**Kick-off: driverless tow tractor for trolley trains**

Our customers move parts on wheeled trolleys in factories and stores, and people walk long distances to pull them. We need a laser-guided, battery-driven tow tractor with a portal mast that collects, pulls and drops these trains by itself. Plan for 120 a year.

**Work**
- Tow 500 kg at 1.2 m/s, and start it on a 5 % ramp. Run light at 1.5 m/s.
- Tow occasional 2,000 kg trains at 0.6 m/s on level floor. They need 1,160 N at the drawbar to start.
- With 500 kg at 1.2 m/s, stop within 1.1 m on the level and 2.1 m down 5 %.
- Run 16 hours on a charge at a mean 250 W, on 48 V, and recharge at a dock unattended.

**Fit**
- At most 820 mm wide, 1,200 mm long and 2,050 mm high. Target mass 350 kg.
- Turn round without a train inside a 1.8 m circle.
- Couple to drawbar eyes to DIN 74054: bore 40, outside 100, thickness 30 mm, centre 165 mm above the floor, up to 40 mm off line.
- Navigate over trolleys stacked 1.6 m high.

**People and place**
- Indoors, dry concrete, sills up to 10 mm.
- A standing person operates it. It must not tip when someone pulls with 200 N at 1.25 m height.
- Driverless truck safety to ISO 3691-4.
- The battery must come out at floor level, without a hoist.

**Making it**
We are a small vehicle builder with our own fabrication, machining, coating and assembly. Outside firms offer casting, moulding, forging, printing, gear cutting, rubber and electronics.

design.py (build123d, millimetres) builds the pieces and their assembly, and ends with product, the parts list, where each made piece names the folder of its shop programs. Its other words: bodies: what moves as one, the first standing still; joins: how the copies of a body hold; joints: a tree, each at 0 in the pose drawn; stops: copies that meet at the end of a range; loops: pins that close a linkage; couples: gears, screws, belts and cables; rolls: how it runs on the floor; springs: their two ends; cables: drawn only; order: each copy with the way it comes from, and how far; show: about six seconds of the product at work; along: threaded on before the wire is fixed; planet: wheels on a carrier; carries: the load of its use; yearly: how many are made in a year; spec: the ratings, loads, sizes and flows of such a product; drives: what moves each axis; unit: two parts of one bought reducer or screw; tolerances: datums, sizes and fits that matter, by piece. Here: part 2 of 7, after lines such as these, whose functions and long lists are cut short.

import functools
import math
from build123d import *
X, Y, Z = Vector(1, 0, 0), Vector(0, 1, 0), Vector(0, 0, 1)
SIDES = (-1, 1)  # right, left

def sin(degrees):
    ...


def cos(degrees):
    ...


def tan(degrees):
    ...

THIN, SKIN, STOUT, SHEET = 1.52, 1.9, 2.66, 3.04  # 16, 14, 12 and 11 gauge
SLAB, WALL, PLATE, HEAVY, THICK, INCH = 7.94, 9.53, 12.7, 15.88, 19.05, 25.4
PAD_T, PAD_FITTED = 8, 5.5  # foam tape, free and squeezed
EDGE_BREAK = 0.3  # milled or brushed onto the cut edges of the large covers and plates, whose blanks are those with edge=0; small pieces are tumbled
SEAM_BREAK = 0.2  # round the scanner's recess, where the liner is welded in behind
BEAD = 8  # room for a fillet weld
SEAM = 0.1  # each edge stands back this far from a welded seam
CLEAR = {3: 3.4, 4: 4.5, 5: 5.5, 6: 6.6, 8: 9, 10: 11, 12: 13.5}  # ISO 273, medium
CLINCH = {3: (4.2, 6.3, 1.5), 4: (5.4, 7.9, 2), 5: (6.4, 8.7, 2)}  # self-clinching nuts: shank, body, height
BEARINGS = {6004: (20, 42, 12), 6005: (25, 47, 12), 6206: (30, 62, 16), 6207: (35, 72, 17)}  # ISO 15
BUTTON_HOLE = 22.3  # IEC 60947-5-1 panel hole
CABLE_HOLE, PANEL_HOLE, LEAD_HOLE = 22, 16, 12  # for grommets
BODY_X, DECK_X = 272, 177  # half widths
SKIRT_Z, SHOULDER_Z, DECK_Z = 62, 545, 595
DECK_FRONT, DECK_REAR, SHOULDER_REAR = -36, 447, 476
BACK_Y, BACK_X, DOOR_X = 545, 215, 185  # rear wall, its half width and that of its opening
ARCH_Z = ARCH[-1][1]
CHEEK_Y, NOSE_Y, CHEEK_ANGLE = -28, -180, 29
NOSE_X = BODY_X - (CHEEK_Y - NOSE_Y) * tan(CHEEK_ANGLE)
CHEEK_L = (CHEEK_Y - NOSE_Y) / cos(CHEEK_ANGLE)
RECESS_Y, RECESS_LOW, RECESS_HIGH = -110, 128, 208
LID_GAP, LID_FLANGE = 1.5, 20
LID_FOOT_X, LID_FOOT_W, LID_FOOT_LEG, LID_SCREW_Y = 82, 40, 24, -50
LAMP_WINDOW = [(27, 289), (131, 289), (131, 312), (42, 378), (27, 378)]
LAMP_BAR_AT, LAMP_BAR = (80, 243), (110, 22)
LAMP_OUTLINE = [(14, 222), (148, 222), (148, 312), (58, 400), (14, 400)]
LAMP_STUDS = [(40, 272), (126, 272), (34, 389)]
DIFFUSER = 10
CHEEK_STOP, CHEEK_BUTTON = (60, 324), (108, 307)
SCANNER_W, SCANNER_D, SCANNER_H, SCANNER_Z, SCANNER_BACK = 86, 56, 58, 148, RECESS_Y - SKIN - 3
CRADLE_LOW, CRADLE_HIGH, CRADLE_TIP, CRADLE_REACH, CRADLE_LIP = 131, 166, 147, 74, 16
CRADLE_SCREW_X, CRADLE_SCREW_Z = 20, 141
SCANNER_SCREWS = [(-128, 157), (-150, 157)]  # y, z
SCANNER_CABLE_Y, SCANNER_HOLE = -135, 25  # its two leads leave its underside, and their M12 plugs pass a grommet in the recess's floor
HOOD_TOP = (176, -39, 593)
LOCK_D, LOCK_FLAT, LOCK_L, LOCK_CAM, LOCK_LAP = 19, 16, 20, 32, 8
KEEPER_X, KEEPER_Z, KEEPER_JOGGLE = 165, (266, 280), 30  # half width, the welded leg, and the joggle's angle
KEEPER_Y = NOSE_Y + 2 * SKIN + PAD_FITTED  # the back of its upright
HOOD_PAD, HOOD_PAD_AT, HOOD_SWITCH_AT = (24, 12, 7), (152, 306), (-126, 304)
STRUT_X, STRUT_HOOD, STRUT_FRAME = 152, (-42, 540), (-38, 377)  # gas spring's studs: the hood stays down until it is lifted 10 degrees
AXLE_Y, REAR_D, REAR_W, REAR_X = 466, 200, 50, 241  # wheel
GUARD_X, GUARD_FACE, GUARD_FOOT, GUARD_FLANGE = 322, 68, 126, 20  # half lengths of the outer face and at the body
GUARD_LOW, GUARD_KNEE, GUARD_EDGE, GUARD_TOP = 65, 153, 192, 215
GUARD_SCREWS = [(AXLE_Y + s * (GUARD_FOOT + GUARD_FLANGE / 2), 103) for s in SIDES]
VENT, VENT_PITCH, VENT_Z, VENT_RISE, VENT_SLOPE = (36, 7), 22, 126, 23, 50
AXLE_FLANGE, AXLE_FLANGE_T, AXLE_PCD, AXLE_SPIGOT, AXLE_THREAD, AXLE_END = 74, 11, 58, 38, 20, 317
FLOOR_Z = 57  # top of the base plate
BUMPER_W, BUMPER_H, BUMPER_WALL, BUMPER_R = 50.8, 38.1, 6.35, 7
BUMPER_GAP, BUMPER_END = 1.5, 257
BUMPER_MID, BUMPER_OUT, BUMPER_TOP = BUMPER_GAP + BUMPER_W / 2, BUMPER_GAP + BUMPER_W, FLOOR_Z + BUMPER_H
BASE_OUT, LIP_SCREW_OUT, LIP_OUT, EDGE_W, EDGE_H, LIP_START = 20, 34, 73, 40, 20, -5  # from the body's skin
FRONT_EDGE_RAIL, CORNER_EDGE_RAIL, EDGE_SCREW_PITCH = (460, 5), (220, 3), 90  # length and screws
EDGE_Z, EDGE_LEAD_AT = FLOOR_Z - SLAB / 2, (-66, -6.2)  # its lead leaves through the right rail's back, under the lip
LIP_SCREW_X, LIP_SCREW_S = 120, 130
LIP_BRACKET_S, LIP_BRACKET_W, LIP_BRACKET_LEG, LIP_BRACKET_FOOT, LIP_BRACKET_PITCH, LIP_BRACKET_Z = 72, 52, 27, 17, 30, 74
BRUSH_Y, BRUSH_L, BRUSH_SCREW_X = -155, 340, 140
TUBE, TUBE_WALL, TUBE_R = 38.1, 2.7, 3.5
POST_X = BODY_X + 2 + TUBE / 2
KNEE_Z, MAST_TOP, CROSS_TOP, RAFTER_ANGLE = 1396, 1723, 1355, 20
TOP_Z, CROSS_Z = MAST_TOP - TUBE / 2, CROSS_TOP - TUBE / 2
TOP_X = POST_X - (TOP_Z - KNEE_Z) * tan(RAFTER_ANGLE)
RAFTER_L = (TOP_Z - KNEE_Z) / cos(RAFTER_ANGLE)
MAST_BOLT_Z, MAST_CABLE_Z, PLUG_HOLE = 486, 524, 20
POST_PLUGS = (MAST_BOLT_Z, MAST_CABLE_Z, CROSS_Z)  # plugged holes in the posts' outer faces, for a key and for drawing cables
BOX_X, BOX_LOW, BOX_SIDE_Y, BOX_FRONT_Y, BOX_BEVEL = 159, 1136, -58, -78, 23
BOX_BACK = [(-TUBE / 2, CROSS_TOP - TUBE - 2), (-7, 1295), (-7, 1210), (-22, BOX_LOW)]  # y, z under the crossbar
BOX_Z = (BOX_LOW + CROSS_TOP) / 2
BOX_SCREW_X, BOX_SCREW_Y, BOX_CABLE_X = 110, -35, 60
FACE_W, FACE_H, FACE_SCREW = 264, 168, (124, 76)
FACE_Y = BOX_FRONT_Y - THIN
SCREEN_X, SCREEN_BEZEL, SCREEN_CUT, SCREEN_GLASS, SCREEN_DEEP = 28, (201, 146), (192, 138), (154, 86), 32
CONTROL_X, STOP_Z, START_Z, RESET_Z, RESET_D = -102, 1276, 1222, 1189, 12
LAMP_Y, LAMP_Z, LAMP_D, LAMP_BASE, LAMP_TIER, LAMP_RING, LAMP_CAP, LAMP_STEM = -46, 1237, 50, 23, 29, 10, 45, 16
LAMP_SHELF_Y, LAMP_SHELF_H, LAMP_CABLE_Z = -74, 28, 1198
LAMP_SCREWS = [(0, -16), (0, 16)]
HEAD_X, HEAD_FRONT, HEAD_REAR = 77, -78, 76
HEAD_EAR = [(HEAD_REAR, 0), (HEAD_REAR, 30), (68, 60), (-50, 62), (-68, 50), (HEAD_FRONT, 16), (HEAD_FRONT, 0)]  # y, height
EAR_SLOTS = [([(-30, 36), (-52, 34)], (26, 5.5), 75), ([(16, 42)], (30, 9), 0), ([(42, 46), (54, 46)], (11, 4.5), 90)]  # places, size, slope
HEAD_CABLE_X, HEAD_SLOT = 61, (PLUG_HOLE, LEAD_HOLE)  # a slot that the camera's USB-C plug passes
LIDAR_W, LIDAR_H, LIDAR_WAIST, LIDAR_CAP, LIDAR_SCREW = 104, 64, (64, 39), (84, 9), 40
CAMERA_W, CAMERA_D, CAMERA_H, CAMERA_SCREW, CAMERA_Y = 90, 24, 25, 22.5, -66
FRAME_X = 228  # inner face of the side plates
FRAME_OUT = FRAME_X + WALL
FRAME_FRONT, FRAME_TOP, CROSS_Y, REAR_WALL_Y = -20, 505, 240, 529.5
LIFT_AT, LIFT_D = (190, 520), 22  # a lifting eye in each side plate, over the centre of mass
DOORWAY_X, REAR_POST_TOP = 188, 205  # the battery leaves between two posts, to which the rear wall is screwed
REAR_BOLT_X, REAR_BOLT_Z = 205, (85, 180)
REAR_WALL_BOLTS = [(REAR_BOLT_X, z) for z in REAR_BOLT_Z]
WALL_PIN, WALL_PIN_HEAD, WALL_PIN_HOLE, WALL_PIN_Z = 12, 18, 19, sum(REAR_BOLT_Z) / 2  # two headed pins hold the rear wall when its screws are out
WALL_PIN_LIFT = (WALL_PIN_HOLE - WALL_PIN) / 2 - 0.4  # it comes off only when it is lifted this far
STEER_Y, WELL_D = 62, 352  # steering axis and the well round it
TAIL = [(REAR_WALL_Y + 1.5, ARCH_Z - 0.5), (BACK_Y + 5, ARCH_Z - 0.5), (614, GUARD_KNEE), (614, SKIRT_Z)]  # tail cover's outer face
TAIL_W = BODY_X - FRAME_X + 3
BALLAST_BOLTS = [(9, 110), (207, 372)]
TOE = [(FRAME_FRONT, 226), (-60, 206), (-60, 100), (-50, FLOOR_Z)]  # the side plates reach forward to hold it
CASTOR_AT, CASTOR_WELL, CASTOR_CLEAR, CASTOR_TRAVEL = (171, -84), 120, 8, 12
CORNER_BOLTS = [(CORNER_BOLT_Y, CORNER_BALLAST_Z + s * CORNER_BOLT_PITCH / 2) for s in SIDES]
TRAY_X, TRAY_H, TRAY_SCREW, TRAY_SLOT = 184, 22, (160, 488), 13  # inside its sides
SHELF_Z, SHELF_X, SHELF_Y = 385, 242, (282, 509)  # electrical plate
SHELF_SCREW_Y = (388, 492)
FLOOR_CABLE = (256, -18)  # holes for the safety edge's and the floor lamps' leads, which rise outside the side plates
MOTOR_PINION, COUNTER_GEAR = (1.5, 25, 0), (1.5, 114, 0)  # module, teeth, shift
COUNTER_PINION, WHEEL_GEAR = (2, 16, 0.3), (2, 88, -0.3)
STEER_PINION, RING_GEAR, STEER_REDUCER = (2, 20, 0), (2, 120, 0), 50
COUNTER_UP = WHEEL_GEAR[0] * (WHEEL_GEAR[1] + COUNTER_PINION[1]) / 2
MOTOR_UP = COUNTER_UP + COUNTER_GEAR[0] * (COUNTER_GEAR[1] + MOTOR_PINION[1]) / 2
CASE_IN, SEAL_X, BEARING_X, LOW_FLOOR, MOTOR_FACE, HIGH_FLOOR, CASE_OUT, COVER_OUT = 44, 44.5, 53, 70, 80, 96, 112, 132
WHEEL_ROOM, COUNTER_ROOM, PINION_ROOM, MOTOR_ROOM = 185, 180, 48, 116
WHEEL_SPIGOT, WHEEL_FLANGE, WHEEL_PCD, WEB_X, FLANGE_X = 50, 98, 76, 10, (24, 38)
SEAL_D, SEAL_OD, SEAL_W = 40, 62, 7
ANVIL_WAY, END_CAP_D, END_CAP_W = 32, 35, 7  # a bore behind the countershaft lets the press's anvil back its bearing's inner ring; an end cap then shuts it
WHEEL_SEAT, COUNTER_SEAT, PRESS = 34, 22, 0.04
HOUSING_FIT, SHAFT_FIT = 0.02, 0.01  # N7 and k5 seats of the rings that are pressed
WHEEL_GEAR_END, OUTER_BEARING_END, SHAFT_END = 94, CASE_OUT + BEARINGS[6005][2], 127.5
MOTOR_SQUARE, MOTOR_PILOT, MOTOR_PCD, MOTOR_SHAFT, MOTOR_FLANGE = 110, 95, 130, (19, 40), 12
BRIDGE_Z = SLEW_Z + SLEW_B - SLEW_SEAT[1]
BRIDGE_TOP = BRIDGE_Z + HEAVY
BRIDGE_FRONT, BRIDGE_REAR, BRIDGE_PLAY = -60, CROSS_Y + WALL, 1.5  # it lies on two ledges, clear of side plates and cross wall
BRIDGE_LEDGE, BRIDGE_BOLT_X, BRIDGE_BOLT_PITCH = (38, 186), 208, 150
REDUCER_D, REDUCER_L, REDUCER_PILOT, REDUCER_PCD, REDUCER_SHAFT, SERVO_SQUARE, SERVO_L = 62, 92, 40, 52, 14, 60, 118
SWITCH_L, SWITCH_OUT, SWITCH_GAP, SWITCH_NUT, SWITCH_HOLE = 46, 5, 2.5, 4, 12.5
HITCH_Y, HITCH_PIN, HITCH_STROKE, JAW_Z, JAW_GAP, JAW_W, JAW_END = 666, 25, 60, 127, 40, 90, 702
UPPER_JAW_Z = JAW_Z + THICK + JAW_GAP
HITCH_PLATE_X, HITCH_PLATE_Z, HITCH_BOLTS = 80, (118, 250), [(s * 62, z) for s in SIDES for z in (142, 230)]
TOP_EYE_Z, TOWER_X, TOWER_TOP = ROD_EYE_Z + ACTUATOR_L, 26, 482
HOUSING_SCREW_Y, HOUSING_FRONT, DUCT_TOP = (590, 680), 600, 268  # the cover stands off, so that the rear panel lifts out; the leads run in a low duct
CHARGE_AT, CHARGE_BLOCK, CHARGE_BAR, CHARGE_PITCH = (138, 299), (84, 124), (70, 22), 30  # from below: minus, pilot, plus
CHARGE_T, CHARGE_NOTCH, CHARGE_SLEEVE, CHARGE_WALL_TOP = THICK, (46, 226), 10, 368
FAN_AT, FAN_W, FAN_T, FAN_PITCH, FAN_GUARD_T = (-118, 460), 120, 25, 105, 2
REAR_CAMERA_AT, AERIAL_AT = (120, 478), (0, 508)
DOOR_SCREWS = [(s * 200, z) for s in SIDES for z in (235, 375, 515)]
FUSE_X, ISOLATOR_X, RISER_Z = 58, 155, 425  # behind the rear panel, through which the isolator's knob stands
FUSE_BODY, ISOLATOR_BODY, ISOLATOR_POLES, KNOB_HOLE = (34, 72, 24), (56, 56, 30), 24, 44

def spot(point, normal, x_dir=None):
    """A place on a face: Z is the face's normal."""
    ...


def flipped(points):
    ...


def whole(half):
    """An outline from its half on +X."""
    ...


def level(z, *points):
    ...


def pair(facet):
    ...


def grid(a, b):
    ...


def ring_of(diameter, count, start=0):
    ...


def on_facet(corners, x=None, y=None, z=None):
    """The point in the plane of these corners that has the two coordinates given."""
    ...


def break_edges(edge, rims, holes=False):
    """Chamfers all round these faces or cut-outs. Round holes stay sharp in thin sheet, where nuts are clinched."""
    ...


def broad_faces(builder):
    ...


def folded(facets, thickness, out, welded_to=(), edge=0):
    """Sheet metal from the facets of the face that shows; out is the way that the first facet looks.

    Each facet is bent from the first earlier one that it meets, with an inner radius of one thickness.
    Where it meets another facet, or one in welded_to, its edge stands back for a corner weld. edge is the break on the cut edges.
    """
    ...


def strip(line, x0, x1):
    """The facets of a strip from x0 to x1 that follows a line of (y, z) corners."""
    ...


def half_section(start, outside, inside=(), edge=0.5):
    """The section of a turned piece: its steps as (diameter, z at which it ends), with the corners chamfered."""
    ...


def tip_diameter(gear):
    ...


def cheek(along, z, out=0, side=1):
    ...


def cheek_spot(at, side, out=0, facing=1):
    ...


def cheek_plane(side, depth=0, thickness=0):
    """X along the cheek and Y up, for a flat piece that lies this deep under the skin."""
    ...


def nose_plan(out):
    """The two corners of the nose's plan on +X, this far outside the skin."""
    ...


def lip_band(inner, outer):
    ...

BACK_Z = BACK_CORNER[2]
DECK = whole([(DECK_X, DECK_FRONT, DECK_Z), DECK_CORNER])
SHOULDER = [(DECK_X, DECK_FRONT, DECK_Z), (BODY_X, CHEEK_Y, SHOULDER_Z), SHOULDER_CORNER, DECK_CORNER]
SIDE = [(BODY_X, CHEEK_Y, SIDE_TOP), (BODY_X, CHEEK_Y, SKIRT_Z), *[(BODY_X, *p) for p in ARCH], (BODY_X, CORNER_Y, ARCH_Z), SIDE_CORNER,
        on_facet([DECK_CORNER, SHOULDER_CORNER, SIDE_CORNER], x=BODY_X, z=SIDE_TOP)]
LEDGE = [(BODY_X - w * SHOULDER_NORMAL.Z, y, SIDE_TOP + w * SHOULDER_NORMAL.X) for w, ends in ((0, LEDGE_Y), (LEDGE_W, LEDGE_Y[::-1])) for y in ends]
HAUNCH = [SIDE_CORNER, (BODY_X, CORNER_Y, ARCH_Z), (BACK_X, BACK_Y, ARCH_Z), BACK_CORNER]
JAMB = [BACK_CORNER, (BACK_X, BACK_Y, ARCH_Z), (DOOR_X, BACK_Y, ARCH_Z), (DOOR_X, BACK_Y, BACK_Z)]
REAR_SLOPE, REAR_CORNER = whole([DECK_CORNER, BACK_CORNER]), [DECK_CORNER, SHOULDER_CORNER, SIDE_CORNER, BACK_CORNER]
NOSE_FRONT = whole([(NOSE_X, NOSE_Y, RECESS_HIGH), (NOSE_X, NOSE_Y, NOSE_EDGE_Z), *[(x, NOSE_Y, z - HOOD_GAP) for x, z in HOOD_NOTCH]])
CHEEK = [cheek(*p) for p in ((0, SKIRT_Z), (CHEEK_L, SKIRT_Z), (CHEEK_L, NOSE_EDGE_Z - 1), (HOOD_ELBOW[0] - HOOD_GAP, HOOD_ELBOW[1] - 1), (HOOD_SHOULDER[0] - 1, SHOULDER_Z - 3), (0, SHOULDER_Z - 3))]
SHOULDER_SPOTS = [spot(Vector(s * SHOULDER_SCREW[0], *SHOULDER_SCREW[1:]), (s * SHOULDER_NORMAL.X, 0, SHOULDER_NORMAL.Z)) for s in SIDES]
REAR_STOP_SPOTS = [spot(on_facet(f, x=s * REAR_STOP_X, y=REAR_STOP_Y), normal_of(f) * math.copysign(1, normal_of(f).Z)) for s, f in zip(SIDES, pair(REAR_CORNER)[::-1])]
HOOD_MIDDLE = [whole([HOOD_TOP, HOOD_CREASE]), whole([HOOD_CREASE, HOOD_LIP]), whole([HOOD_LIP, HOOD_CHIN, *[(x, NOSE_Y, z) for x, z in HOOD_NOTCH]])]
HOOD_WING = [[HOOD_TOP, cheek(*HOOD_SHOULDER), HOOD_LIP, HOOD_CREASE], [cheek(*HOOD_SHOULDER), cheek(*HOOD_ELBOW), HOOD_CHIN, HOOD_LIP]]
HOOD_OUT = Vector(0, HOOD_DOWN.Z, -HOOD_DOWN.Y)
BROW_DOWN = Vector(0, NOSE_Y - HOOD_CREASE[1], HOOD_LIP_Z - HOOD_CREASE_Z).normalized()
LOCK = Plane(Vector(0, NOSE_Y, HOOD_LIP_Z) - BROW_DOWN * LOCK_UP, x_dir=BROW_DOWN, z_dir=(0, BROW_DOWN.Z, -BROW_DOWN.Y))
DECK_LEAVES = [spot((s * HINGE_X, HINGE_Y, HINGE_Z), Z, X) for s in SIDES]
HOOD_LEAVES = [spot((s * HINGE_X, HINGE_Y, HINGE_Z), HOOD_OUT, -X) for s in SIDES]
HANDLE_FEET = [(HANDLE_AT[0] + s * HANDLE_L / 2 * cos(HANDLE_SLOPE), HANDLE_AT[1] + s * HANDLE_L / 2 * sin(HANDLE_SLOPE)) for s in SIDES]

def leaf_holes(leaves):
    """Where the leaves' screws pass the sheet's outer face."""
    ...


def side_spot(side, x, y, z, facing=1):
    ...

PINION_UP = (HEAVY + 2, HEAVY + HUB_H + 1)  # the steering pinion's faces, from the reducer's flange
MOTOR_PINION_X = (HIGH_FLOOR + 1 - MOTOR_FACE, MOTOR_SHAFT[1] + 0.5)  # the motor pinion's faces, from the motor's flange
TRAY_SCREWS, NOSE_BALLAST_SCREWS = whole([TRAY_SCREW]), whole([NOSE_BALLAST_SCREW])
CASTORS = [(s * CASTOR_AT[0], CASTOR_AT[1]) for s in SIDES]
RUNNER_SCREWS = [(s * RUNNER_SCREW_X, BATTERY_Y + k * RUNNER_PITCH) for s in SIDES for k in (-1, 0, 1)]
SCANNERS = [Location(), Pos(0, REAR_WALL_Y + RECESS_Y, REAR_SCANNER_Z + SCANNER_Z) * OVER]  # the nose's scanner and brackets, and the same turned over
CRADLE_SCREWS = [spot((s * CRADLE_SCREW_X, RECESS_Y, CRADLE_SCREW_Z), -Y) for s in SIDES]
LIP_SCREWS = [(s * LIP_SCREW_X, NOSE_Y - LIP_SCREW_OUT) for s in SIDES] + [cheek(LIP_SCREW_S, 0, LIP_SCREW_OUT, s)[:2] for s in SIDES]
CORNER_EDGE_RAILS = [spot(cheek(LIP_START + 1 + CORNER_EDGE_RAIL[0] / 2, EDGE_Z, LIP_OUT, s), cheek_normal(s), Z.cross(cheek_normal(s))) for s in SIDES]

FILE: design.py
FRONT_EDGE = spot((0, NOSE_Y - LIP_OUT, EDGE_Z), -Y, X)
EDGE_SCREWS = [place * Pos(EDGE_SCREW_PITCH * (k - (count - 1) / 2), 0)
               for place, (_, count) in ((FRONT_EDGE, FRONT_EDGE_RAIL), *[(rail, CORNER_EDGE_RAIL) for rail in CORNER_EDGE_RAILS]) for k in range(count)]
CORNER_RAIL_L = math.dist(*nose_plan(BUMPER_MID))
CORNER_RAIL_START = BUMPER_MID * tan(CHEEK_ANGLE / 2)  # how far the rail's middle line begins before the cheek
FACE = spot((0, FACE_Y, BOX_Z), -Y, X)  # the faceplate's front: X across, Y up
BOX_SCREWS = [spot((s * BOX_SCREW_X, BOX_SCREW_Y, z), way) for z, way in ((CROSS_TOP, Z), (BOX_LOW, -Z)) for s in SIDES]
DOOR = spot((0, BACK_Y + SKIN, 0), Y, -X)  # the rear panel's outer face


def on_door(x, z, out=0):
    return DOOR * Pos(-x, z, out)


def on_face(x, z):
    return FACE * Pos(x, z - BOX_Z)


# Each stop or push button with the thickness of its panel.
STOPS = [*[(place, SKIN) for place in REAR_STOP_SPOTS], *[(cheek_spot(CHEEK_STOP, s, -SKIN - DIFFUSER), SKIN) for s in SIDES], (on_face(CONTROL_X, STOP_Z), 2 * THIN)]
PUSHES = [*[(cheek_spot(CHEEK_BUTTON, s, -SKIN - DIFFUSER), SKIN) for s in SIDES], (on_face(CONTROL_X, START_Z), 2 * THIN)]
CHARGE = spot((CHARGE_AT[0], REAR_WALL_Y, CHARGE_AT[1]), Y, -X)
CHARGE_SCREWS, CHARGE_STUDS = grid(33, 53), [(s * 12, k * CHARGE_PITCH) for k in (-1, 0, 1) for s in SIDES]

HOUSING_LINE = [(JAW_END + 0.5, UPPER_JAW_Z + 2), (JAW_END + 0.5, TOWER_TOP - 22), (JAW_END - 22, TOWER_TOP), (HOUSING_FRONT, TOWER_TOP)]  # inner face
DUCT_LINE = [HOUSING_LINE[-1], (HOUSING_FRONT, DUCT_TOP), (BACK_Y + SKIN + 2, DUCT_TOP)]  # outer face

BUMPER_TUBE, MAST_TUBE = (BUMPER_W, BUMPER_H, BUMPER_WALL, BUMPER_R), (TUBE, TUBE, TUBE_WALL, TUBE_R)
# Length and the two mitres of each tube. Rails run from the rear toward the nose, and posts upward.
FRONT_RAIL = (2 * nose_plan(BUMPER_MID)[1][0], CHEEK_ANGLE / 2 - 45, 45 - CHEEK_ANGLE / 2)
CORNER_RAIL = {s: (CORNER_RAIL_L, -s * CHEEK_ANGLE / 2, s * (45 - CHEEK_ANGLE / 2)) for s in SIDES}
SIDE_RAIL = {s: (BUMPER_END - nose_plan(BUMPER_MID)[0][1], 0, s * CHEEK_ANGLE / 2) for s in SIDES}
POST = (KNEE_Z - BUMPER_TOP, 0, RAFTER_ANGLE / 2)
RAFTER = (RAFTER_L, -RAFTER_ANGLE / 2, 45 - RAFTER_ANGLE / 2)
TOP_BAR = (2 * TOP_X, RAFTER_ANGLE / 2 - 45, 45 - RAFTER_ANGLE / 2)
CROSSBAR = (2 * POST_X - TUBE, 0, 0)

COUNTER_FLOOR = LOW_FLOOR - 2 - BEARINGS[6004][2]
# Bores as (above the wheel axle, diameter, z of the mouth, z of the floor). Seats are bored and have a lead-in; rooms are only milled.
CASE_ROOMS = [(0, WHEEL_ROOM, CASE_OUT, LOW_FLOOR), (COUNTER_UP, COUNTER_ROOM, CASE_OUT, HIGH_FLOOR), (MOTOR_UP, PINION_ROOM + 4, CASE_OUT, HIGH_FLOOR),
              (MOTOR_UP, PINION_ROOM - 4, HIGH_FLOOR, MOTOR_FACE), (COUNTER_UP, PINION_ROOM, HIGH_FLOOR, LOW_FLOOR), (COUNTER_UP, ANVIL_WAY, COUNTER_FLOOR, CASE_IN + END_CAP_W)]
CASE_SEATS = [(0, BEARINGS[6207][1] - HOUSING_FIT, LOW_FLOOR, BEARING_X), (COUNTER_UP, BEARINGS[6004][1] - HOUSING_FIT, LOW_FLOOR, COUNTER_FLOOR),
              (0, SEAL_OD, CASE_IN, BEARING_X), (MOTOR_UP, MOTOR_PILOT + 0.02, MOTOR_FACE, MOTOR_FACE + 5.5), (COUNTER_UP, END_CAP_D, CASE_IN, SEAL_X + END_CAP_W)]
COVER_ROOMS = [(0, 40, OUTER_BEARING_END, SHAFT_END + 1), (COUNTER_UP, 34, OUTER_BEARING_END, OUTER_BEARING_END + 2), (MOTOR_UP, PINION_ROOM - 4, CASE_OUT, SHAFT_END + 1)]
COVER_SEATS = [(up, BEARINGS[number][1], CASE_OUT, OUTER_BEARING_END + 0.3) for up, number in ((0, 6005), (COUNTER_UP, 6004))]
WHEEL_KEY, COUNTER_KEY = (10, 22, (LOW_FLOOR + WHEEL_GEAR_END) / 2), (6, 14, (HIGH_FLOOR + CASE_OUT) / 2)  # width, length, z
MOTOR_KEY, REDUCER_KEY, SERVO_KEY = (6, 20, sum(MOTOR_PINION_X) / 2), (5, 16, sum(PINION_UP) / 2), (5, 16, 17)
# Each gear's teeth (from, to), blank, bore and key.
GEARS = {
    "wheel": (WHEEL_GEAR, (LOW_FLOOR + 2, WHEEL_GEAR_END), [LOW_FLOOR, (46, LOW_FLOOR + 2), (tip_diameter(WHEEL_GEAR), WHEEL_GEAR_END)], WHEEL_SEAT, WHEEL_KEY[0]),
    "counter": (COUNTER_GEAR, (HIGH_FLOOR + 2, CASE_OUT - 2), [HIGH_FLOOR, (40, HIGH_FLOOR + 2), (tip_diameter(COUNTER_GEAR), CASE_OUT - 2), (31, CASE_OUT)], COUNTER_SEAT, COUNTER_KEY[0]),
    "motor": (MOTOR_PINION, MOTOR_PINION_X, [MOTOR_PINION_X[0], (tip_diameter(MOTOR_PINION), MOTOR_PINION_X[1])], MOTOR_SHAFT[0], MOTOR_KEY[0]),
    "steering": (STEER_PINION, PINION_UP, [PINION_UP[0], (tip_diameter(STEER_PINION), PINION_UP[1])], REDUCER_SHAFT, REDUCER_KEY[0]),
}
WHEEL_SEATS = [(SEAL_D, FLANGE_X[1], BEARING_X), (BEARINGS[6207][0] + SHAFT_FIT, BEARING_X, LOW_FLOOR - 0.2),  # ground: diameter, from, to
               (WHEEL_SEAT + PRESS, LOW_FLOOR - 0.2, WHEEL_GEAR_END - 0.2), (BEARINGS[6005][0] + SHAFT_FIT, WHEEL_GEAR_END - 0.2, SHAFT_END)]
COUNTER_TEETH = (LOW_FLOOR + 1, HIGH_FLOOR)
COUNTER_BLANK = [COUNTER_FLOOR, (BEARINGS[6004][0] + SHAFT_FIT, LOW_FLOOR - 2), (26, COUNTER_TEETH[0]), (tip_diameter(COUNTER_PINION), COUNTER_TEETH[1]),
                 (COUNTER_SEAT + PRESS, CASE_OUT - 0.2), (BEARINGS[6004][0] + SHAFT_FIT, OUTER_BEARING_END)]


# ================================================================ body
def make_lid(edge=EDGE_BREAK):
    """It lies on the sides' ledges, and is held by the two shoulder screws and two feet under the hood."""
    rear = DECK_REAR - LID_GAP
    deck = whole([(DECK_X, DECK_FRONT, DECK_Z), (DECK_X, rear, DECK_Z)])
    flange = whole([(DECK_X - 8, rear, DECK_Z), (DECK_X - 8, rear, DECK_Z - LID_FLANGE)])
    with BuildPart() as lid:
        add(folded([deck, *pair([(x, y - LID_GAP * (y > 0), z) for x, y, z in SHOULDER]), flange], SKIN, Z, edge=edge))
        with Locations(leaf_holes(DECK_LEAVES)):
            Hole(CLINCH[5][0] / 2, 2 * SKIN)
        with Locations(SHOULDER_SPOTS):
            Hole(CLEAR[5] / 2, 2 * SKIN)
    return lid.part


def make_lid_foot():
    """Welded under the lid's front edge; its screw is reached with the hood open."""
    top, low = DECK_Z - SKIN, BRIDGE_TOP + SHEET
    line = [(DECK_FRONT + LID_FOOT_LEG, top), (DECK_FRONT, top), (DECK_FRONT, low), (DECK_FRONT - LID_FOOT_LEG, low)]
    with BuildPart() as foot:
        add(folded(strip(line, -LID_FOOT_W / 2, LID_FOOT_W / 2), SHEET, Z))
        with Locations((0, LID_SCREW_Y, low)):
            Hole(CLEAR[6] / 2, SHEET)
    return foot.part


def body_side(side, edge):
    with BuildPart() as panel:
        add(folded([SIDE, HAUNCH, JAMB, LEDGE], SKIN, X, welded_to=[REAR_SLOPE, REAR_CORNER, CHEEK], edge=edge))
        with Locations([on_door(x, z, -SKIN) for x, z in DOOR_SCREWS if x > 0]):
            Hole(CLINCH[5][0] / 2, 2 * SKIN)
        with BuildSketch(Plane.YZ):
            for at, d in (((0, MAST_BOLT_Z), CLEAR[10]), (GUARD_SCREWS[0], CLEAR[6])):
                with Locations(at):
                    Circle(d / 2)
            SlotCenterPoint((0, SHOULDER_Z), (0, MAST_CABLE_Z), CABLE_HOLE + 8)  # behind the post, for its cables
        extrude(amount=BODY_X + 1, mode=Mode.SUBTRACT)
        if side < 0:
            mirror(about=Plane.YZ, mode=Mode.REPLACE)
    return panel.part


def make_right_side(edge=EDGE_BREAK):
    return body_side(-1, edge)


def make_left_side(edge=EDGE_BREAK):
    return body_side(1, edge)


def make_rear_cap(edge=EDGE_BREAK):
    lintel = whole([(DOOR_X - 0.5, BACK_Y, BACK_Z), (DOOR_X - 0.5, BACK_Y, BACK_Z - 20)])
    with BuildPart() as cap:
        add(folded([REAR_SLOPE, *pair(REAR_CORNER), lintel], SKIN, Z, welded_to=[DECK, *pair(SHOULDER), *pair(SIDE), *pair(HAUNCH)], edge=edge))
        with Locations(REAR_STOP_SPOTS):
            Hole(BUTTON_HOLE / 2, 2 * SKIN)
    return cap.part


def make_nose(edge=EDGE_BREAK):
    with BuildPart() as nose:
        add(folded([NOSE_FRONT, *pair(CHEEK)], SKIN, -Y, welded_to=pair(SIDE), edge=edge))
        recess = (CHEEK_Y - RECESS_Y) / cos(CHEEK_ANGLE)  # where the scanner's recess begins on the cheek
        for side in SIDES:
            with BuildSketch(cheek_plane(side)) as windows:
                Polygon(*LAMP_WINDOW, align=None)
                with Locations(LAMP_BAR_AT):
                    Rectangle(*LAMP_BAR)
                fillet(windows.vertices(), 5)
                with Locations((recess, RECESS_LOW)):
                    Rectangle(CHEEK_L - recess, RECESS_HIGH - RECESS_LOW, align=Align.MIN)
            extrude(amount=2 * SKIN, both=True, mode=Mode.SUBTRACT)
        break_edges(edge, [window for face in nose.faces() if face.normal_at().Y < 0 for window in face.inner_wires()])
        rims = [e for face in nose.faces() if face.normal_at().Y < 0 and face.inner_wires() for e in face.outer_wire().edges()]
        break_edges(min(edge, SEAM_BREAK), [e for e in rims if SKIRT_Z + 1 < e.center().Z < RECESS_HIGH + 1 and e.center().Y < RECESS_Y + 1])
    return nose.part


def make_recess_liner(edge=EDGE_BREAK):
    """The scanner's recess, and the apron under it."""
    inset = -SKIN - SEAM
    back, (corner, front) = on_facet([cheek(0, 0, inset), cheek(1, 0, inset), cheek(0, 1, inset)], y=RECESS_Y, z=0)[0], nose_plan(inset)[1]
    plan = [(back, RECESS_Y), cheek(CHEEK_L - 4 * SKIN, 0, inset)[:2], (corner - SKIN, front + SKIN)]
    wall = whole([(back, RECESS_Y, RECESS_LOW), (back, RECESS_Y, RECESS_HIGH)])
    floor, roof = (whole(level(z, *plan, (corner - SKIN, y))) for y, z in ((NOSE_Y, RECESS_LOW), (front, RECESS_HIGH)))
    apron = whole([(NOSE_X + 0.5, NOSE_Y, RECESS_LOW), (NOSE_X + 0.5, NOSE_Y, SKIRT_Z)])
    with BuildPart() as liner:
        add(folded([wall, floor, roof, apron], SKIN, -Y, edge=edge))
        with Locations(CRADLE_SCREWS):
            Hole(CLINCH[5][0] / 2, 2 * SKIN)
        with Locations((0, SCANNER_CABLE_Y, RECESS_LOW)):
            Hole(SCANNER_HOLE / 2, 2 * SKIN)
    return liner.part


def scanner_bracket(side):
    x, tip = SCANNER_W / 2 + SKIN, RECESS_Y - CRADLE_REACH
    ear = [(x, RECESS_Y, CRADLE_LOW), (x, tip, CRADLE_LOW), (x, tip, CRADLE_TIP), (x, tip + 8, CRADLE_TIP), (x, tip + 24, CRADLE_HIGH), (x, RECESS_Y, CRADLE_HIGH)]
    foot = [(x, RECESS_Y, CRADLE_LOW), (2, RECESS_Y, CRADLE_LOW), (2, RECESS_Y, CRADLE_HIGH), (x, RECESS_Y, CRADLE_HIGH)]
    lip = [(x, tip, CRADLE_LOW), (x - CRADLE_LIP, tip, CRADLE_LOW), (x - CRADLE_LIP, tip, CRADLE_TIP), (x, tip, CRADLE_TIP)]
    with BuildPart() as bracket:
        add(folded([ear, foot, lip], SKIN, X))
        with Locations(spot((CRADLE_SCREW_X, RECESS_Y, CRADLE_SCREW_Z), Y)):
            Hole(CLEAR[5] / 2, 2 * SKIN)
        with Locations([side_spot(1, x, y, z) for y, z in SCANNER_SCREWS]):
            Hole(CLEAR[4] / 2, 2 * SKIN)
        if side < 0:
            mirror(about=Plane.YZ, mode=Mode.REPLACE)
    return bracket.part


def make_right_scanner_bracket():
    return scanner_bracket(-1)


def make_left_scanner_bracket():
    return scanner_bracket(1)


def make_diffuser():
    """Lit from its lower edge; it lines the button pocket and fills the light bar."""
    with BuildPart() as diffuser:
        with BuildSketch() as outline:
            Polygon(*LAMP_OUTLINE, align=None)
            Polygon(*LAMP_WINDOW, align=None, mode=Mode.SUBTRACT)
            fillet(outline.vertices(), 5)
            with Locations(LAMP_STUDS):
                Circle(4.5, mode=Mode.SUBTRACT)  # round the spacers
        extrude(amount=DIFFUSER)
    return diffuser.part


def make_button_plate():
    with BuildPart() as plate:
        with BuildSketch() as outline:
            Polygon(*LAMP_OUTLINE, align=None)
            fillet(outline.vertices(), 5)
            with Locations(CHEEK_STOP, CHEEK_BUTTON):
                Circle(BUTTON_HOLE / 2, mode=Mode.SUBTRACT)
            with Locations(LAMP_STUDS):
                Circle(CLEAR[5] / 2, mode=Mode.SUBTRACT)
        extrude(amount=SKIN)
    return plate.part

def make_rear_panel(edge=EDGE_BREAK):
    """Drawn from outside, so its X is the vehicle's -X. It lifts out on its own, for the battery's plug, the main fuse and the units on the rail"""
    with BuildPart() as panel:
        with BuildSketch() as outline:
            notch, top, duct = HITCH_PLATE_X + 3, HITCH_PLATE_Z[1] + 3, JAW_W / 2 + 5
            Polygon(*whole([(duct, DUCT_TOP + 5), (duct, top), (notch, top), (notch, ARCH_Z + 2), (BACK_X - 3, ARCH_Z + 2), (BACK_X - 3, BACK_Z - 5)]), align=None)
            with Locations(flipped([CHARGE_AT])):
                Rectangle(CHARGE_BLOCK[0] + 6, CHARGE_BLOCK[1] + 6, mode=Mode.SUBTRACT)
            fillet(outline.vertices(), 3)
            with Locations(flipped([FAN_AT])):
                for row in range(-4, 5):  # the fan's grille
                    with Locations((0, 11.5 * row)):
                        SlotOverall(2 * math.sqrt(54 ** 2 - (11.5 * row) ** 2), 6, mode=Mode.SUBTRACT)
                with GridLocations(FAN_PITCH, FAN_PITCH, 2, 2):
                    Circle(CLEAR[4] / 2, mode=Mode.SUBTRACT)
            with Locations(flipped([REAR_CAMERA_AT])):
                Circle(PLUG_HOLE / 2, mode=Mode.SUBTRACT)  # for its USB plug
                with GridLocations(2 * CAMERA_SCREW, 0, 2, 1):
                    Circle(CLEAR[4] / 2, mode=Mode.SUBTRACT)
            for places, d in ((DOOR_SCREWS, CLEAR[5]), ([AERIAL_AT], CLEAR[12]), ([(ISOLATOR_X, RISER_Z)], KNOB_HOLE)):
                with Locations(flipped(places)):
                    Circle(d / 2, mode=Mode.SUBTRACT)
        extrude(amount=-SKIN)
        break_edges(edge, broad_faces(panel))
    return panel.part


def make_tail_cover():
    """Drawn from its middle, for either side. It lies over a wheel's tail and leaves the rear wall free"""
    x, end = TAIL_W / 2, TAIL[-1][0]
    tab = [(x, end, SKIRT_Z), (x, end - 26, SKIRT_Z), (x, end - 26, GUARD_KNEE - 8), (x, end, GUARD_KNEE - 8)]
    with BuildPart() as cover:
        add(folded([*strip(TAIL[::-1], -x, x), *pair(tab)], SKIN, Y))
        with Locations([side_spot(s, x, *GUARD_SCREWS[1]) for s in SIDES]):
            Hole(CLEAR[6] / 2, 2 * SKIN)
    return cover.part


def wheel_guard(side):
    """Drawn from the rear axle's place along the vehicle."""
    foot = BODY_X + STOUT
    face = [(GUARD_X, s * GUARD_FACE, z) for s, z in ((-1, GUARD_LOW), (1, GUARD_LOW), (1, GUARD_EDGE), (-1, GUARD_EDGE))]
    top = [face[3], face[2], (foot - 0.5, GUARD_FACE, GUARD_TOP), (foot - 0.5, -GUARD_FACE, GUARD_TOP)]
    ends = [[(GUARD_X, s * GUARD_FACE, GUARD_LOW), (foot, s * GUARD_FOOT, GUARD_LOW), (foot, s * GUARD_FOOT, GUARD_KNEE), (GUARD_X, s * GUARD_FACE, GUARD_EDGE)] for s in SIDES]
    corners = [[(GUARD_X, s * GUARD_FACE, GUARD_EDGE), (foot, s * GUARD_FOOT, GUARD_KNEE), (foot - 0.5, s * GUARD_FACE, GUARD_TOP)] for s in SIDES]
    flanges = [[(foot, s * y, z) for y, z in ((GUARD_FOOT, GUARD_LOW), (GUARD_FOOT + GUARD_FLANGE, GUARD_LOW), (GUARD_FOOT + GUARD_FLANGE, GUARD_KNEE - 8), (GUARD_FOOT, GUARD_KNEE - 8))] for s in SIDES]
    with BuildPart() as guard:
        add(folded([face, top, *ends, *corners, *flanges], STOUT, X))
        with BuildSketch(Plane.YZ.offset(GUARD_X)):
            for s in SIDES:  # two chevrons of vents
                with Locations([(VENT_PITCH * (t + 1) / 2 - 4, VENT_Z + s * VENT_RISE) for t in SIDES]):
                    SlotOverall(*VENT, rotation=s * VENT_SLOPE)
        extrude(amount=-2 * STOUT, mode=Mode.SUBTRACT)
        with Locations([side_spot(1, foot, y - AXLE_Y, z) for y, z in GUARD_SCREWS]):
            Hole(CLEAR[6] / 2, 2 * STOUT)
        if side < 0:
            mirror(about=Plane.YZ, mode=Mode.REPLACE)
    return guard.part


def make_right_guard():
    return wheel_guard(-1)


def make_left_guard():
    return wheel_guard(1)


# ================================================================ hood
def make_hood_middle(edge=EDGE_BREAK):
    with BuildPart() as hood:
        add(folded(HOOD_MIDDLE, SKIN, HOOD_OUT, welded_to=[*HOOD_WING, *map(flipped, HOOD_WING)], edge=edge))
        with Locations(leaf_holes(HOOD_LEAVES)):
            Hole(CLINCH[5][0] / 2, 2 * SKIN)
        with BuildSketch(LOCK):
            Circle(LOCK_D / 2 + 0.1)
            Rectangle(2 * LOCK_D, LOCK_FLAT + 0.2, mode=Mode.INTERSECT)
        extrude(amount=-SKIN, mode=Mode.SUBTRACT)
    return hood.part


def hood_wing(side, edge):
    with BuildPart() as wing:
        add(folded(HOOD_WING, SKIN, HOOD_OUT, welded_to=HOOD_MIDDLE, edge=edge))
        with Locations([cheek_spot(at, 1) for at in HANDLE_FEET]):
            Hole(CLEAR[4] / 2, 2 * SKIN)
        if side < 0:
            mirror(about=Plane.YZ, mode=Mode.REPLACE)
    return wing.part


def make_right_hood_wing(edge=EDGE_BREAK):
    return hood_wing(-1, edge)


def make_left_hood_wing(edge=EDGE_BREAK):
    return hood_wing(1, edge)


def make_lock_keeper():
    """The hood's lip lands on two pads on its upright, and the lock's cam turns behind its sloping edge."""
    near, far = KEEPER_Y - PAD_FITTED, KEEPER_Y
    tip = LOCK.from_local_coords((LOCK_CAM - LOCK_LAP, 0, -LOCK_L - 0.2))
    root = tip.Z + (far - tip.Y) * BROW_DOWN.Z / BROW_DOWN.Y
    line = [*[(near, z) for z in KEEPER_Z], (far, KEEPER_Z[1] + PAD_FITTED / tan(KEEPER_JOGGLE)), (far, root), (tip.Y, tip.Z)]
    with BuildPart() as keeper:
        add(folded(strip(line, -KEEPER_X, KEEPER_X), SKIN, Y))
        with Locations(spot((HOOD_SWITCH_AT[0], far, HOOD_SWITCH_AT[1]), Y)):
            Hole(SWITCH_HOLE / 2, 2 * SKIN)
    return keeper.part


def make_strut_lug():
    """Stands on the hood's inner face: X down the hood, Y into it, the stud's hole at the origin."""
    depth = (Vector(0, *STRUT_HOOD) - Vector(HOOD_TOP)).dot(-HOOD_OUT) - SKIN
    with BuildPart() as lug:
        with BuildSketch() as outline:
            Polygon((-11, -depth), (34, -depth), (9, 10), (-11, 10), align=None)
            fillet(outline.vertices().group_by(Axis.Y)[-1], 6)
            Circle(3, mode=Mode.SUBTRACT)  # M6
        extrude(amount=SLAB)
    return lug.part


# ================================================================ bumper
def mitred_tube(width, height, wall, radius, length, start=0, end=0):
    """Tube along X from the origin. A mitre makes the +Y side longer at the far end and shorter at the near end."""
    with BuildPart() as tube:
        with BuildSketch(Plane.YZ.offset(-width)):
            RectangleRounded(width, height, radius)
            RectangleRounded(width - 2 * wall, height - 2 * wall, radius - wall, mode=Mode.SUBTRACT)
        extrude(amount=length + 2 * width)
        split(bisect_by=Plane((0, 0, 0), z_dir=(cos(start), -sin(start), 0)))
        split(bisect_by=Plane((length, 0, 0), z_dir=(-cos(end), sin(end), 0)))
    return tube.part


def make_front_rail():
    with BuildPart() as rail:
        add(mitred_tube(*BUMPER_TUBE, *FRONT_RAIL))
        with Locations([(FRONT_RAIL[0] / 2 + s * LIP_SCREW_X, LIP_SCREW_OUT - BUMPER_MID, -BUMPER_H / 2) for s in SIDES]):
            Hole(3, BUMPER_WALL + 1)  # M6
    return rail.part


def corner_rail(side):
    with BuildPart() as rail:
        add(mitred_tube(*BUMPER_TUBE, *CORNER_RAIL[side]))
        with Locations((CORNER_RAIL_START + LIP_SCREW_S, side * (LIP_SCREW_OUT - BUMPER_MID), -BUMPER_H / 2),
                       [spot((CORNER_RAIL_START + LIP_BRACKET_S + s * LIP_BRACKET_PITCH / 2, side * BUMPER_W / 2, LIP_BRACKET_Z - FLOOR_Z - BUMPER_H / 2), Y) for s in SIDES]):
            Hole(3, BUMPER_WALL + 1)  # M6
    return rail.part


def make_right_corner_rail():
    return corner_rail(-1)


def make_left_corner_rail():
    return corner_rail(1)


def side_rail(side):
    with BuildPart() as rail:
        add(mitred_tube(*BUMPER_TUBE, *SIDE_RAIL[side]))
        for s, d in ((1, CLEAR[10]), (-1, PLUG_HOLE)):  # the mast's foot screw goes in from below
            with Locations((BUMPER_END, side * (POST_X - BODY_X - BUMPER_MID), s * BUMPER_H / 2)):
                Hole(d / 2, BUMPER_WALL + 1)
    return rail.part


def make_right_side_rail():
    return side_rail(-1)


def make_left_side_rail():
    return side_rail(1)


def make_lip_plate(edge=EDGE_BREAK):
    with BuildPart() as lip:
        with BuildSketch():
            Polygon(*lip_band(BASE_OUT + 3, LIP_OUT), align=None)
            with Locations(LIP_SCREWS):
                Circle(CLEAR[6] / 2, mode=Mode.SUBTRACT)
        extrude(amount=SLAB, dir=Z)
        break_edges(edge, broad_faces(lip))
        with Locations([Pos(0, 0, SLAB - FLOOR_Z) * place for place in EDGE_SCREWS]):
            Hole(2, 12)  # M4
    return lip.part


def make_lip_bracket():
    with BuildPart() as bracket:
        add(folded(strip([(0, LIP_BRACKET_LEG), (0, 0), (LIP_BRACKET_FOOT, 0)], -LIP_BRACKET_W / 2, LIP_BRACKET_W / 2), SHEET, -Y))
        fillet(bracket.edges().filter_by(Axis.Y).group_by(Axis.Z)[-1], 8)
        with Locations([spot((s * LIP_BRACKET_PITCH / 2, 0, LIP_BRACKET_Z - FLOOR_Z), Y) for s in SIDES]):
            Hole(CLEAR[6] / 2, 2 * SHEET)
    return bracket.part


# ================================================================ mast
def post(side):
    """X up, Y outward."""
    with BuildPart() as tube:
        add(mitred_tube(*MAST_TUBE, *POST))
        for z, way, d in (*[(z, Y, PLUG_HOLE) for z in POST_PLUGS], (MAST_BOLT_Z, -Y, CLEAR[10]), (MAST_CABLE_Z, -Y, CABLE_HOLE), (CROSS_Z, -Y, 25)):
            with Locations(spot(X * (z - BUMPER_TOP) + way * (TUBE / 2), way)):
                Hole(d / 2, TUBE_WALL + 1)
        if side < 0:  # for the stack light's lead
            with Locations((LAMP_CABLE_Z - BUMPER_TOP, 0, TUBE / 2)):
                Hole(LEAD_HOLE / 2, TUBE_WALL + 1)
    return tube.part


def make_right_post():
    return post(-1)


def make_left_post():
    return post(1)


def make_rafter():
    with BuildPart() as rafter:
        add(mitred_tube(*MAST_TUBE, *RAFTER))
    return rafter.part


def make_top_bar():
    """X across, Y up."""
    with BuildPart() as bar:
        add(mitred_tube(*MAST_TUBE, *TOP_BAR))
        with Locations([spot((TOP_X + x, TUBE / 2, 0), Y) for x in (0, HEAD_CABLE_X)]):
            Hole(PLUG_HOLE / 2, TUBE_WALL + 1)
    return bar.part


def make_crossbar(edge=EDGE_BREAK):
    with BuildPart() as bar:
        add(mitred_tube(*MAST_TUBE, *CROSSBAR))
        break_edges(edge, [end.outer_wire() for end in bar.faces().filter_by(Axis.X)])
        with Locations([spot((CROSSBAR[0] / 2 + s * BOX_CABLE_X, -TUBE / 2, 0), Y) for s in SIDES]):
            Hole(PLUG_HOLE / 2, TUBE_WALL + 1)
    return bar.part


def make_foot_plug():
    """Welded into the post's end."""
    with BuildPart() as plug:
        with BuildSketch():
            RectangleRounded(TUBE - 2 * TUBE_WALL - 0.1, TUBE - 2 * TUBE_WALL - 0.1, 2)
            Circle(5, mode=Mode.SUBTRACT)  # M10
        extrude(amount=HEAVY)
    return plug.part


def make_sensor_housing():
    floor = whole([(HEAD_X, HEAD_FRONT, 0), (HEAD_X, HEAD_REAR, 0)])
    with BuildPart() as housing:
        add(folded([floor, *pair([(HEAD_X, y, z) for y, z in HEAD_EAR])], STOUT, -Z))
        for places, d in ((grid(LIDAR_SCREW, LIDAR_SCREW), CLEAR[5]), ([(s * CAMERA_SCREW, CAMERA_Y) for s in SIDES], CLEAR[4]), ([(0, 0)], PLUG_HOLE)):
            with Locations(places):
                Hole(d / 2, STOUT)
        with BuildSketch():
            with Locations((HEAD_CABLE_X, 0)):
                SlotOverall(*HEAD_SLOT, rotation=90)
        extrude(amount=STOUT, mode=Mode.SUBTRACT)
        with BuildSketch(Plane.YZ):  # slots in the ears, for tilting a further sensor
            for places, size, slope in EAR_SLOTS:
                with Locations(places):
                    SlotOverall(*size, rotation=slope)
        extrude(amount=HEAD_X, both=True, mode=Mode.SUBTRACT)
    return housing.part


def make_lamp_bracket():
    """Drawn from the post's middle at the shelf's height."""
    x, y, low = TUBE / 2 - TUBE_R + 1, -TUBE / 2, -LAMP_SHELF_H
    shelf, front = strip([(y, 0), (LAMP_SHELF_Y, 0), (LAMP_SHELF_Y, low + 8)], -x, x)
    with BuildPart() as bracket:
        add(folded([shelf, front, *pair([(x, y, 0), (x, y, low), (x, LAMP_SHELF_Y, low + 8), (x, LAMP_SHELF_Y, 0)])], THIN, Z))
        with Locations((0, LAMP_Y)):
            Hole(LAMP_STEM / 2 + 0.25, 2 * THIN)
            with Locations(LAMP_SCREWS):
                Hole(CLEAR[4] / 2, 2 * THIN)
    return bracket.part


def control_cutouts():
    """The screen's and buttons' holes, about the faceplate's middle."""
    with BuildSketch() as cutouts:
        with Locations((SCREEN_X, 0)):
            RectangleRounded(*SCREEN_CUT, 1)
        for z, d in ((STOP_Z, BUTTON_HOLE), (START_Z, BUTTON_HOLE), (RESET_Z, RESET_D + 0.2)):
            with Locations((CONTROL_X, z - BOX_Z)):
                Circle(d / 2)
    return cutouts.sketch


def make_screen_box(edge=EDGE_BREAK):
    front = whole([(BOX_X - BOX_BEVEL, BOX_FRONT_Y, z) for z in (BOX_LOW + BOX_BEVEL, CROSS_TOP - BOX_BEVEL)])
    rim = whole([(BOX_X, BOX_SIDE_Y, z) for z in (BOX_LOW, CROSS_TOP)])
    bevels = [[front[k - 1], front[k], rim[k], rim[k - 1]] for k in range(4)]
    side = [(BOX_X, *p) for p in ((BOX_SIDE_Y, BOX_LOW), (BOX_SIDE_Y, CROSS_TOP), (-TUBE / 2 - 0.3, CROSS_TOP), (-TUBE / 2 - 0.3, BOX_BACK[0][1]), *BOX_BACK[1:])]
    roof, sole = (strip([(BOX_SIDE_Y, z), (y, z)], -BOX_X, BOX_X)[0] for y, z in ((-TUBE / 2 - 0.3, CROSS_TOP), BOX_BACK[-1]))
    with BuildPart() as box:
        add(folded([front, *bevels, *pair(side), roof, sole], THIN, -Y, edge=edge))
        extrude(FACE * control_cutouts(), amount=-2 * THIN, mode=Mode.SUBTRACT)
        with Locations([FACE * Pos(*p) for p in grid(*FACE_SCREW)]):
            Hole(CLINCH[3][0] / 2, 2 * THIN)
        with Locations(BOX_SCREWS):
            Hole(CLEAR[4] / 2, 2 * THIN)
    return box.part


def make_screen_back(edge=EDGE_BREAK):
    """Welded to the crossbar; the box slides over its two flanges."""
    top, low, lip = CROSS_TOP - THIN, BOX_LOW + THIN, BOX_SCREW_Y - 10
    line = [(-TUBE / 2, top), *BOX_BACK[:-1], (BOX_BACK[-1][0], low), (lip, low)]
    x = BOX_X - THIN - 0.5
    with BuildPart() as back:
        add(folded([*strip(line, -x, x), *strip([(lip, top), line[0]], -x, x)], THIN, Y, edge=edge))
        with Locations([place * Pos(0, 0, -THIN) for place in BOX_SCREWS]):
            Hole(CLINCH[4][0] / 2, 2 * THIN)
        with Locations([spot((s * BOX_CABLE_X, -TUBE / 2, CROSS_Z), Y) for s in SIDES]):
            Hole(PANEL_HOLE / 2, 2 * THIN)
    return back.part


def make_faceplate(edge=EDGE_BREAK):
    with BuildPart() as plate:
        with BuildSketch():
            RectangleRounded(FACE_W, FACE_H, 3)
            add(control_cutouts(), mode=Mode.SUBTRACT)
            with Locations(grid(*FACE_SCREW)):
                Circle(CLEAR[3] / 2, mode=Mode.SUBTRACT)
        extrude(amount=-THIN)
        break_edges(edge, broad_faces(plate))
    return plate.part


# ================================================================ chassis
def wheel_wells(room=0):
    """The plan in which the drive unit and the two castors swivel."""
    with BuildSketch() as wells:
        with Locations((0, STEER_Y)):
            Circle(WELL_D / 2 + room)
        with Locations(CASTORS):
            Circle(CASTOR_WELL / 2 + room)
    return wells.sketch


def make_base_plate(edge=EDGE_BREAK):
    with BuildPart() as plate:
        with BuildSketch() as outline:
            Polygon(*whole([(FRAME_OUT, REAR_WALL_Y), (FRAME_OUT, BUMPER_END + 40), (BODY_X + BASE_OUT, BUMPER_END - 14), *nose_plan(BASE_OUT)]), align=None)
            add(wheel_wells(), mode=Mode.SUBTRACT)
            fillet(outline.face().inner_wires()[0].vertices(), 5)
            for places, d in (([(s * POST_X, 0) for s in SIDES], 26), (whole([FLOOR_CABLE]), PANEL_HOLE),
                              (TRAY_SCREWS + NOSE_BALLAST_SCREWS, 8), (RUNNER_SCREWS, 6), ([(s * BRUSH_SCREW_X, BRUSH_Y) for s in SIDES], 5)):  # M8, M6, M5
                with Locations(places):
                    Circle(d / 2, mode=Mode.SUBTRACT)
        extrude(amount=-PLATE, dir=Z)
        break_edges(edge, broad_faces(plate), holes=True)
    return plate.part


def make_side_plate(edge=EDGE_BREAK):
    tail = [(y - 3.4 * (k > 1), z - 3.4 * (k < 2)) for k, (y, z) in enumerate(TAIL[1:3], 1)]
    lug = [(LIFT_AT[0] + y, z) for y, z in whole([(36, FRAME_TOP), (14, LIFT_AT[1] + 24)])]
    with BuildPart() as plate:
        with BuildSketch(Plane.YZ) as outline:
            Polygon(*TOE, (tail[1][0], FLOOR_Z), tail[1], tail[0], (REAR_WALL_Y, tail[0][1]), (REAR_WALL_Y, SHELF_Z),
                    (BRIDGE_REAR + 6, SHELF_Z), (BRIDGE_REAR + 6, FRAME_TOP), *lug, (FRAME_FRONT, FRAME_TOP), align=None)
            fillet([v for v in outline.vertices() if v.Y > FLOOR_Z + 1], 5)
            for places, d in (([(AXLE_Y, REAR_D / 2)], AXLE_SPIGOT + 0.4), ([(AXLE_Y + a, REAR_D / 2 + b) for a, b in ring_of(AXLE_PCD, 4, 45)], 8),  # M8
                              (BALLAST_BOLTS + CORNER_BOLTS, CLEAR[12]), ([LIFT_AT], LIFT_D)):
                with Locations(places):
                    Circle(d / 2, mode=Mode.SUBTRACT)
        extrude(amount=WALL)
        break_edges(edge, broad_faces(plate), holes=True)
        with Locations([(WALL / 2, y, SHELF_Z) for y in SHELF_SCREW_Y]):
            Hole(2, 14)  # M4
    return plate.part


def make_cross_wall():
    with BuildPart() as wall:
        with BuildSketch(Plane.XZ):
            Rectangle(2 * FRAME_X, BRIDGE_Z - BRIDGE_PLAY - FLOOR_Z, align=(Align.CENTER, Align.MIN))
            with Locations((0, 362)):  # air and leads pass here
                RectangleRounded(300, 56, 20, mode=Mode.SUBTRACT)
            RectangleRounded(2 * (TRAY_X + SHEET + BEAD), 4, 1.5, mode=Mode.SUBTRACT)  # it stands on two feet, so that no weld lies where the battery's tray stops
        extrude(amount=-WALL)
    return wall.part


def make_rear_post():
    """Drawn from its holes and its mid-thickness: X points outward."""
    with BuildPart() as post_:
        with BuildSketch(Plane.XZ):
            with Locations((DOORWAY_X - REAR_BOLT_X, FLOOR_Z)):
                Rectangle(FRAME_X - DOORWAY_X, REAR_POST_TOP - FLOOR_Z, align=Align.MIN)
            with Locations([(0, z) for z in REAR_BOLT_Z]):
                Circle(6, mode=Mode.SUBTRACT)  # M12
            with Locations((0, WALL_PIN_Z)):
                Circle(WALL_PIN / 2 + 0.05, mode=Mode.SUBTRACT)
        extrude(amount=PLATE / 2, both=True)
    return post_.part


def make_wall_pin():
    """Z points rearward from the post's outer face. It is welded in from the post's inner side."""
    with BuildPart() as pin_:
        revolve(half_section(2 - PLATE, [(WALL_PIN, PLATE + 1.3), (WALL_PIN_HEAD, PLATE + 6.3)], edge=0.3), Axis.Z)
    return pin_.part


def make_rear_wall(edge=EDGE_BREAK):
    """The battery's door. Hitch, rear scanner and charging contacts stay on it when its four screws come out."""
    x, top, step = DOOR_X - 3, HITCH_PLATE_Z[1], CHARGE_AT[0] - CHARGE_BLOCK[0] / 2 - 2
    shoulder = REAR_POST_TOP - WALL_PIN_LIFT  # so that it can be lifted under the body's edge
    half = [(FRAME_X - BEAD, FLOOR_Z + BEAD), (FRAME_X - BEAD, shoulder), (x, shoulder)]
    cradle = [(p.X, p.Z) for p in ((SCANNERS[1] * place).position for place in CRADLE_SCREWS)]
    with BuildPart() as wall:
        with BuildSketch(Plane.XZ) as outline:
            Polygon(*half, (x, CHARGE_WALL_TOP), (step, CHARGE_WALL_TOP), (step, top), (-x, top), *flipped(half)[::-1], align=None)
            fillet(outline.vertices(), 6)
            with Locations((CHARGE_AT[0], CHARGE_WALL_TOP)):  # the charging leads rise in this notch
                RectangleRounded(*CHARGE_NOTCH, 8, mode=Mode.SUBTRACT)
            for places, d in ((whole(REAR_WALL_BOLTS) + HITCH_BOLTS, CLEAR[12]), ([(CHARGE_AT[0] + a, CHARGE_AT[1] + b) for a, b in CHARGE_SCREWS], 6), (cradle, 5),  # M6, M5
                              (whole([(REAR_BOLT_X, WALL_PIN_Z - WALL_PIN_LIFT)]), WALL_PIN_HOLE)):
                with Locations(places):
                    Circle(d / 2, mode=Mode.SUBTRACT)
        extrude(amount=PLATE)
        break_edges(edge, broad_faces(wall), holes=True)
    return wall.part


def make_bridge_ledge():
    """Drawn from between its holes: X points outward. Its corners clear the weld between side plate and cross wall."""
    with BuildPart() as ledge:
        with BuildSketch() as outline:
            with Locations((FRAME_X - BRIDGE_BOLT_X, 0)):
                Rectangle(*BRIDGE_LEDGE, align=(Align.MAX, Align.CENTER))
            chamfer(outline.vertices().group_by(Axis.X)[-1], BEAD)
            with GridLocations(0, BRIDGE_BOLT_PITCH, 1, 2):
                Circle(5, mode=Mode.SUBTRACT)  # M10
        extrude(amount=-THICK)
    return ledge.part
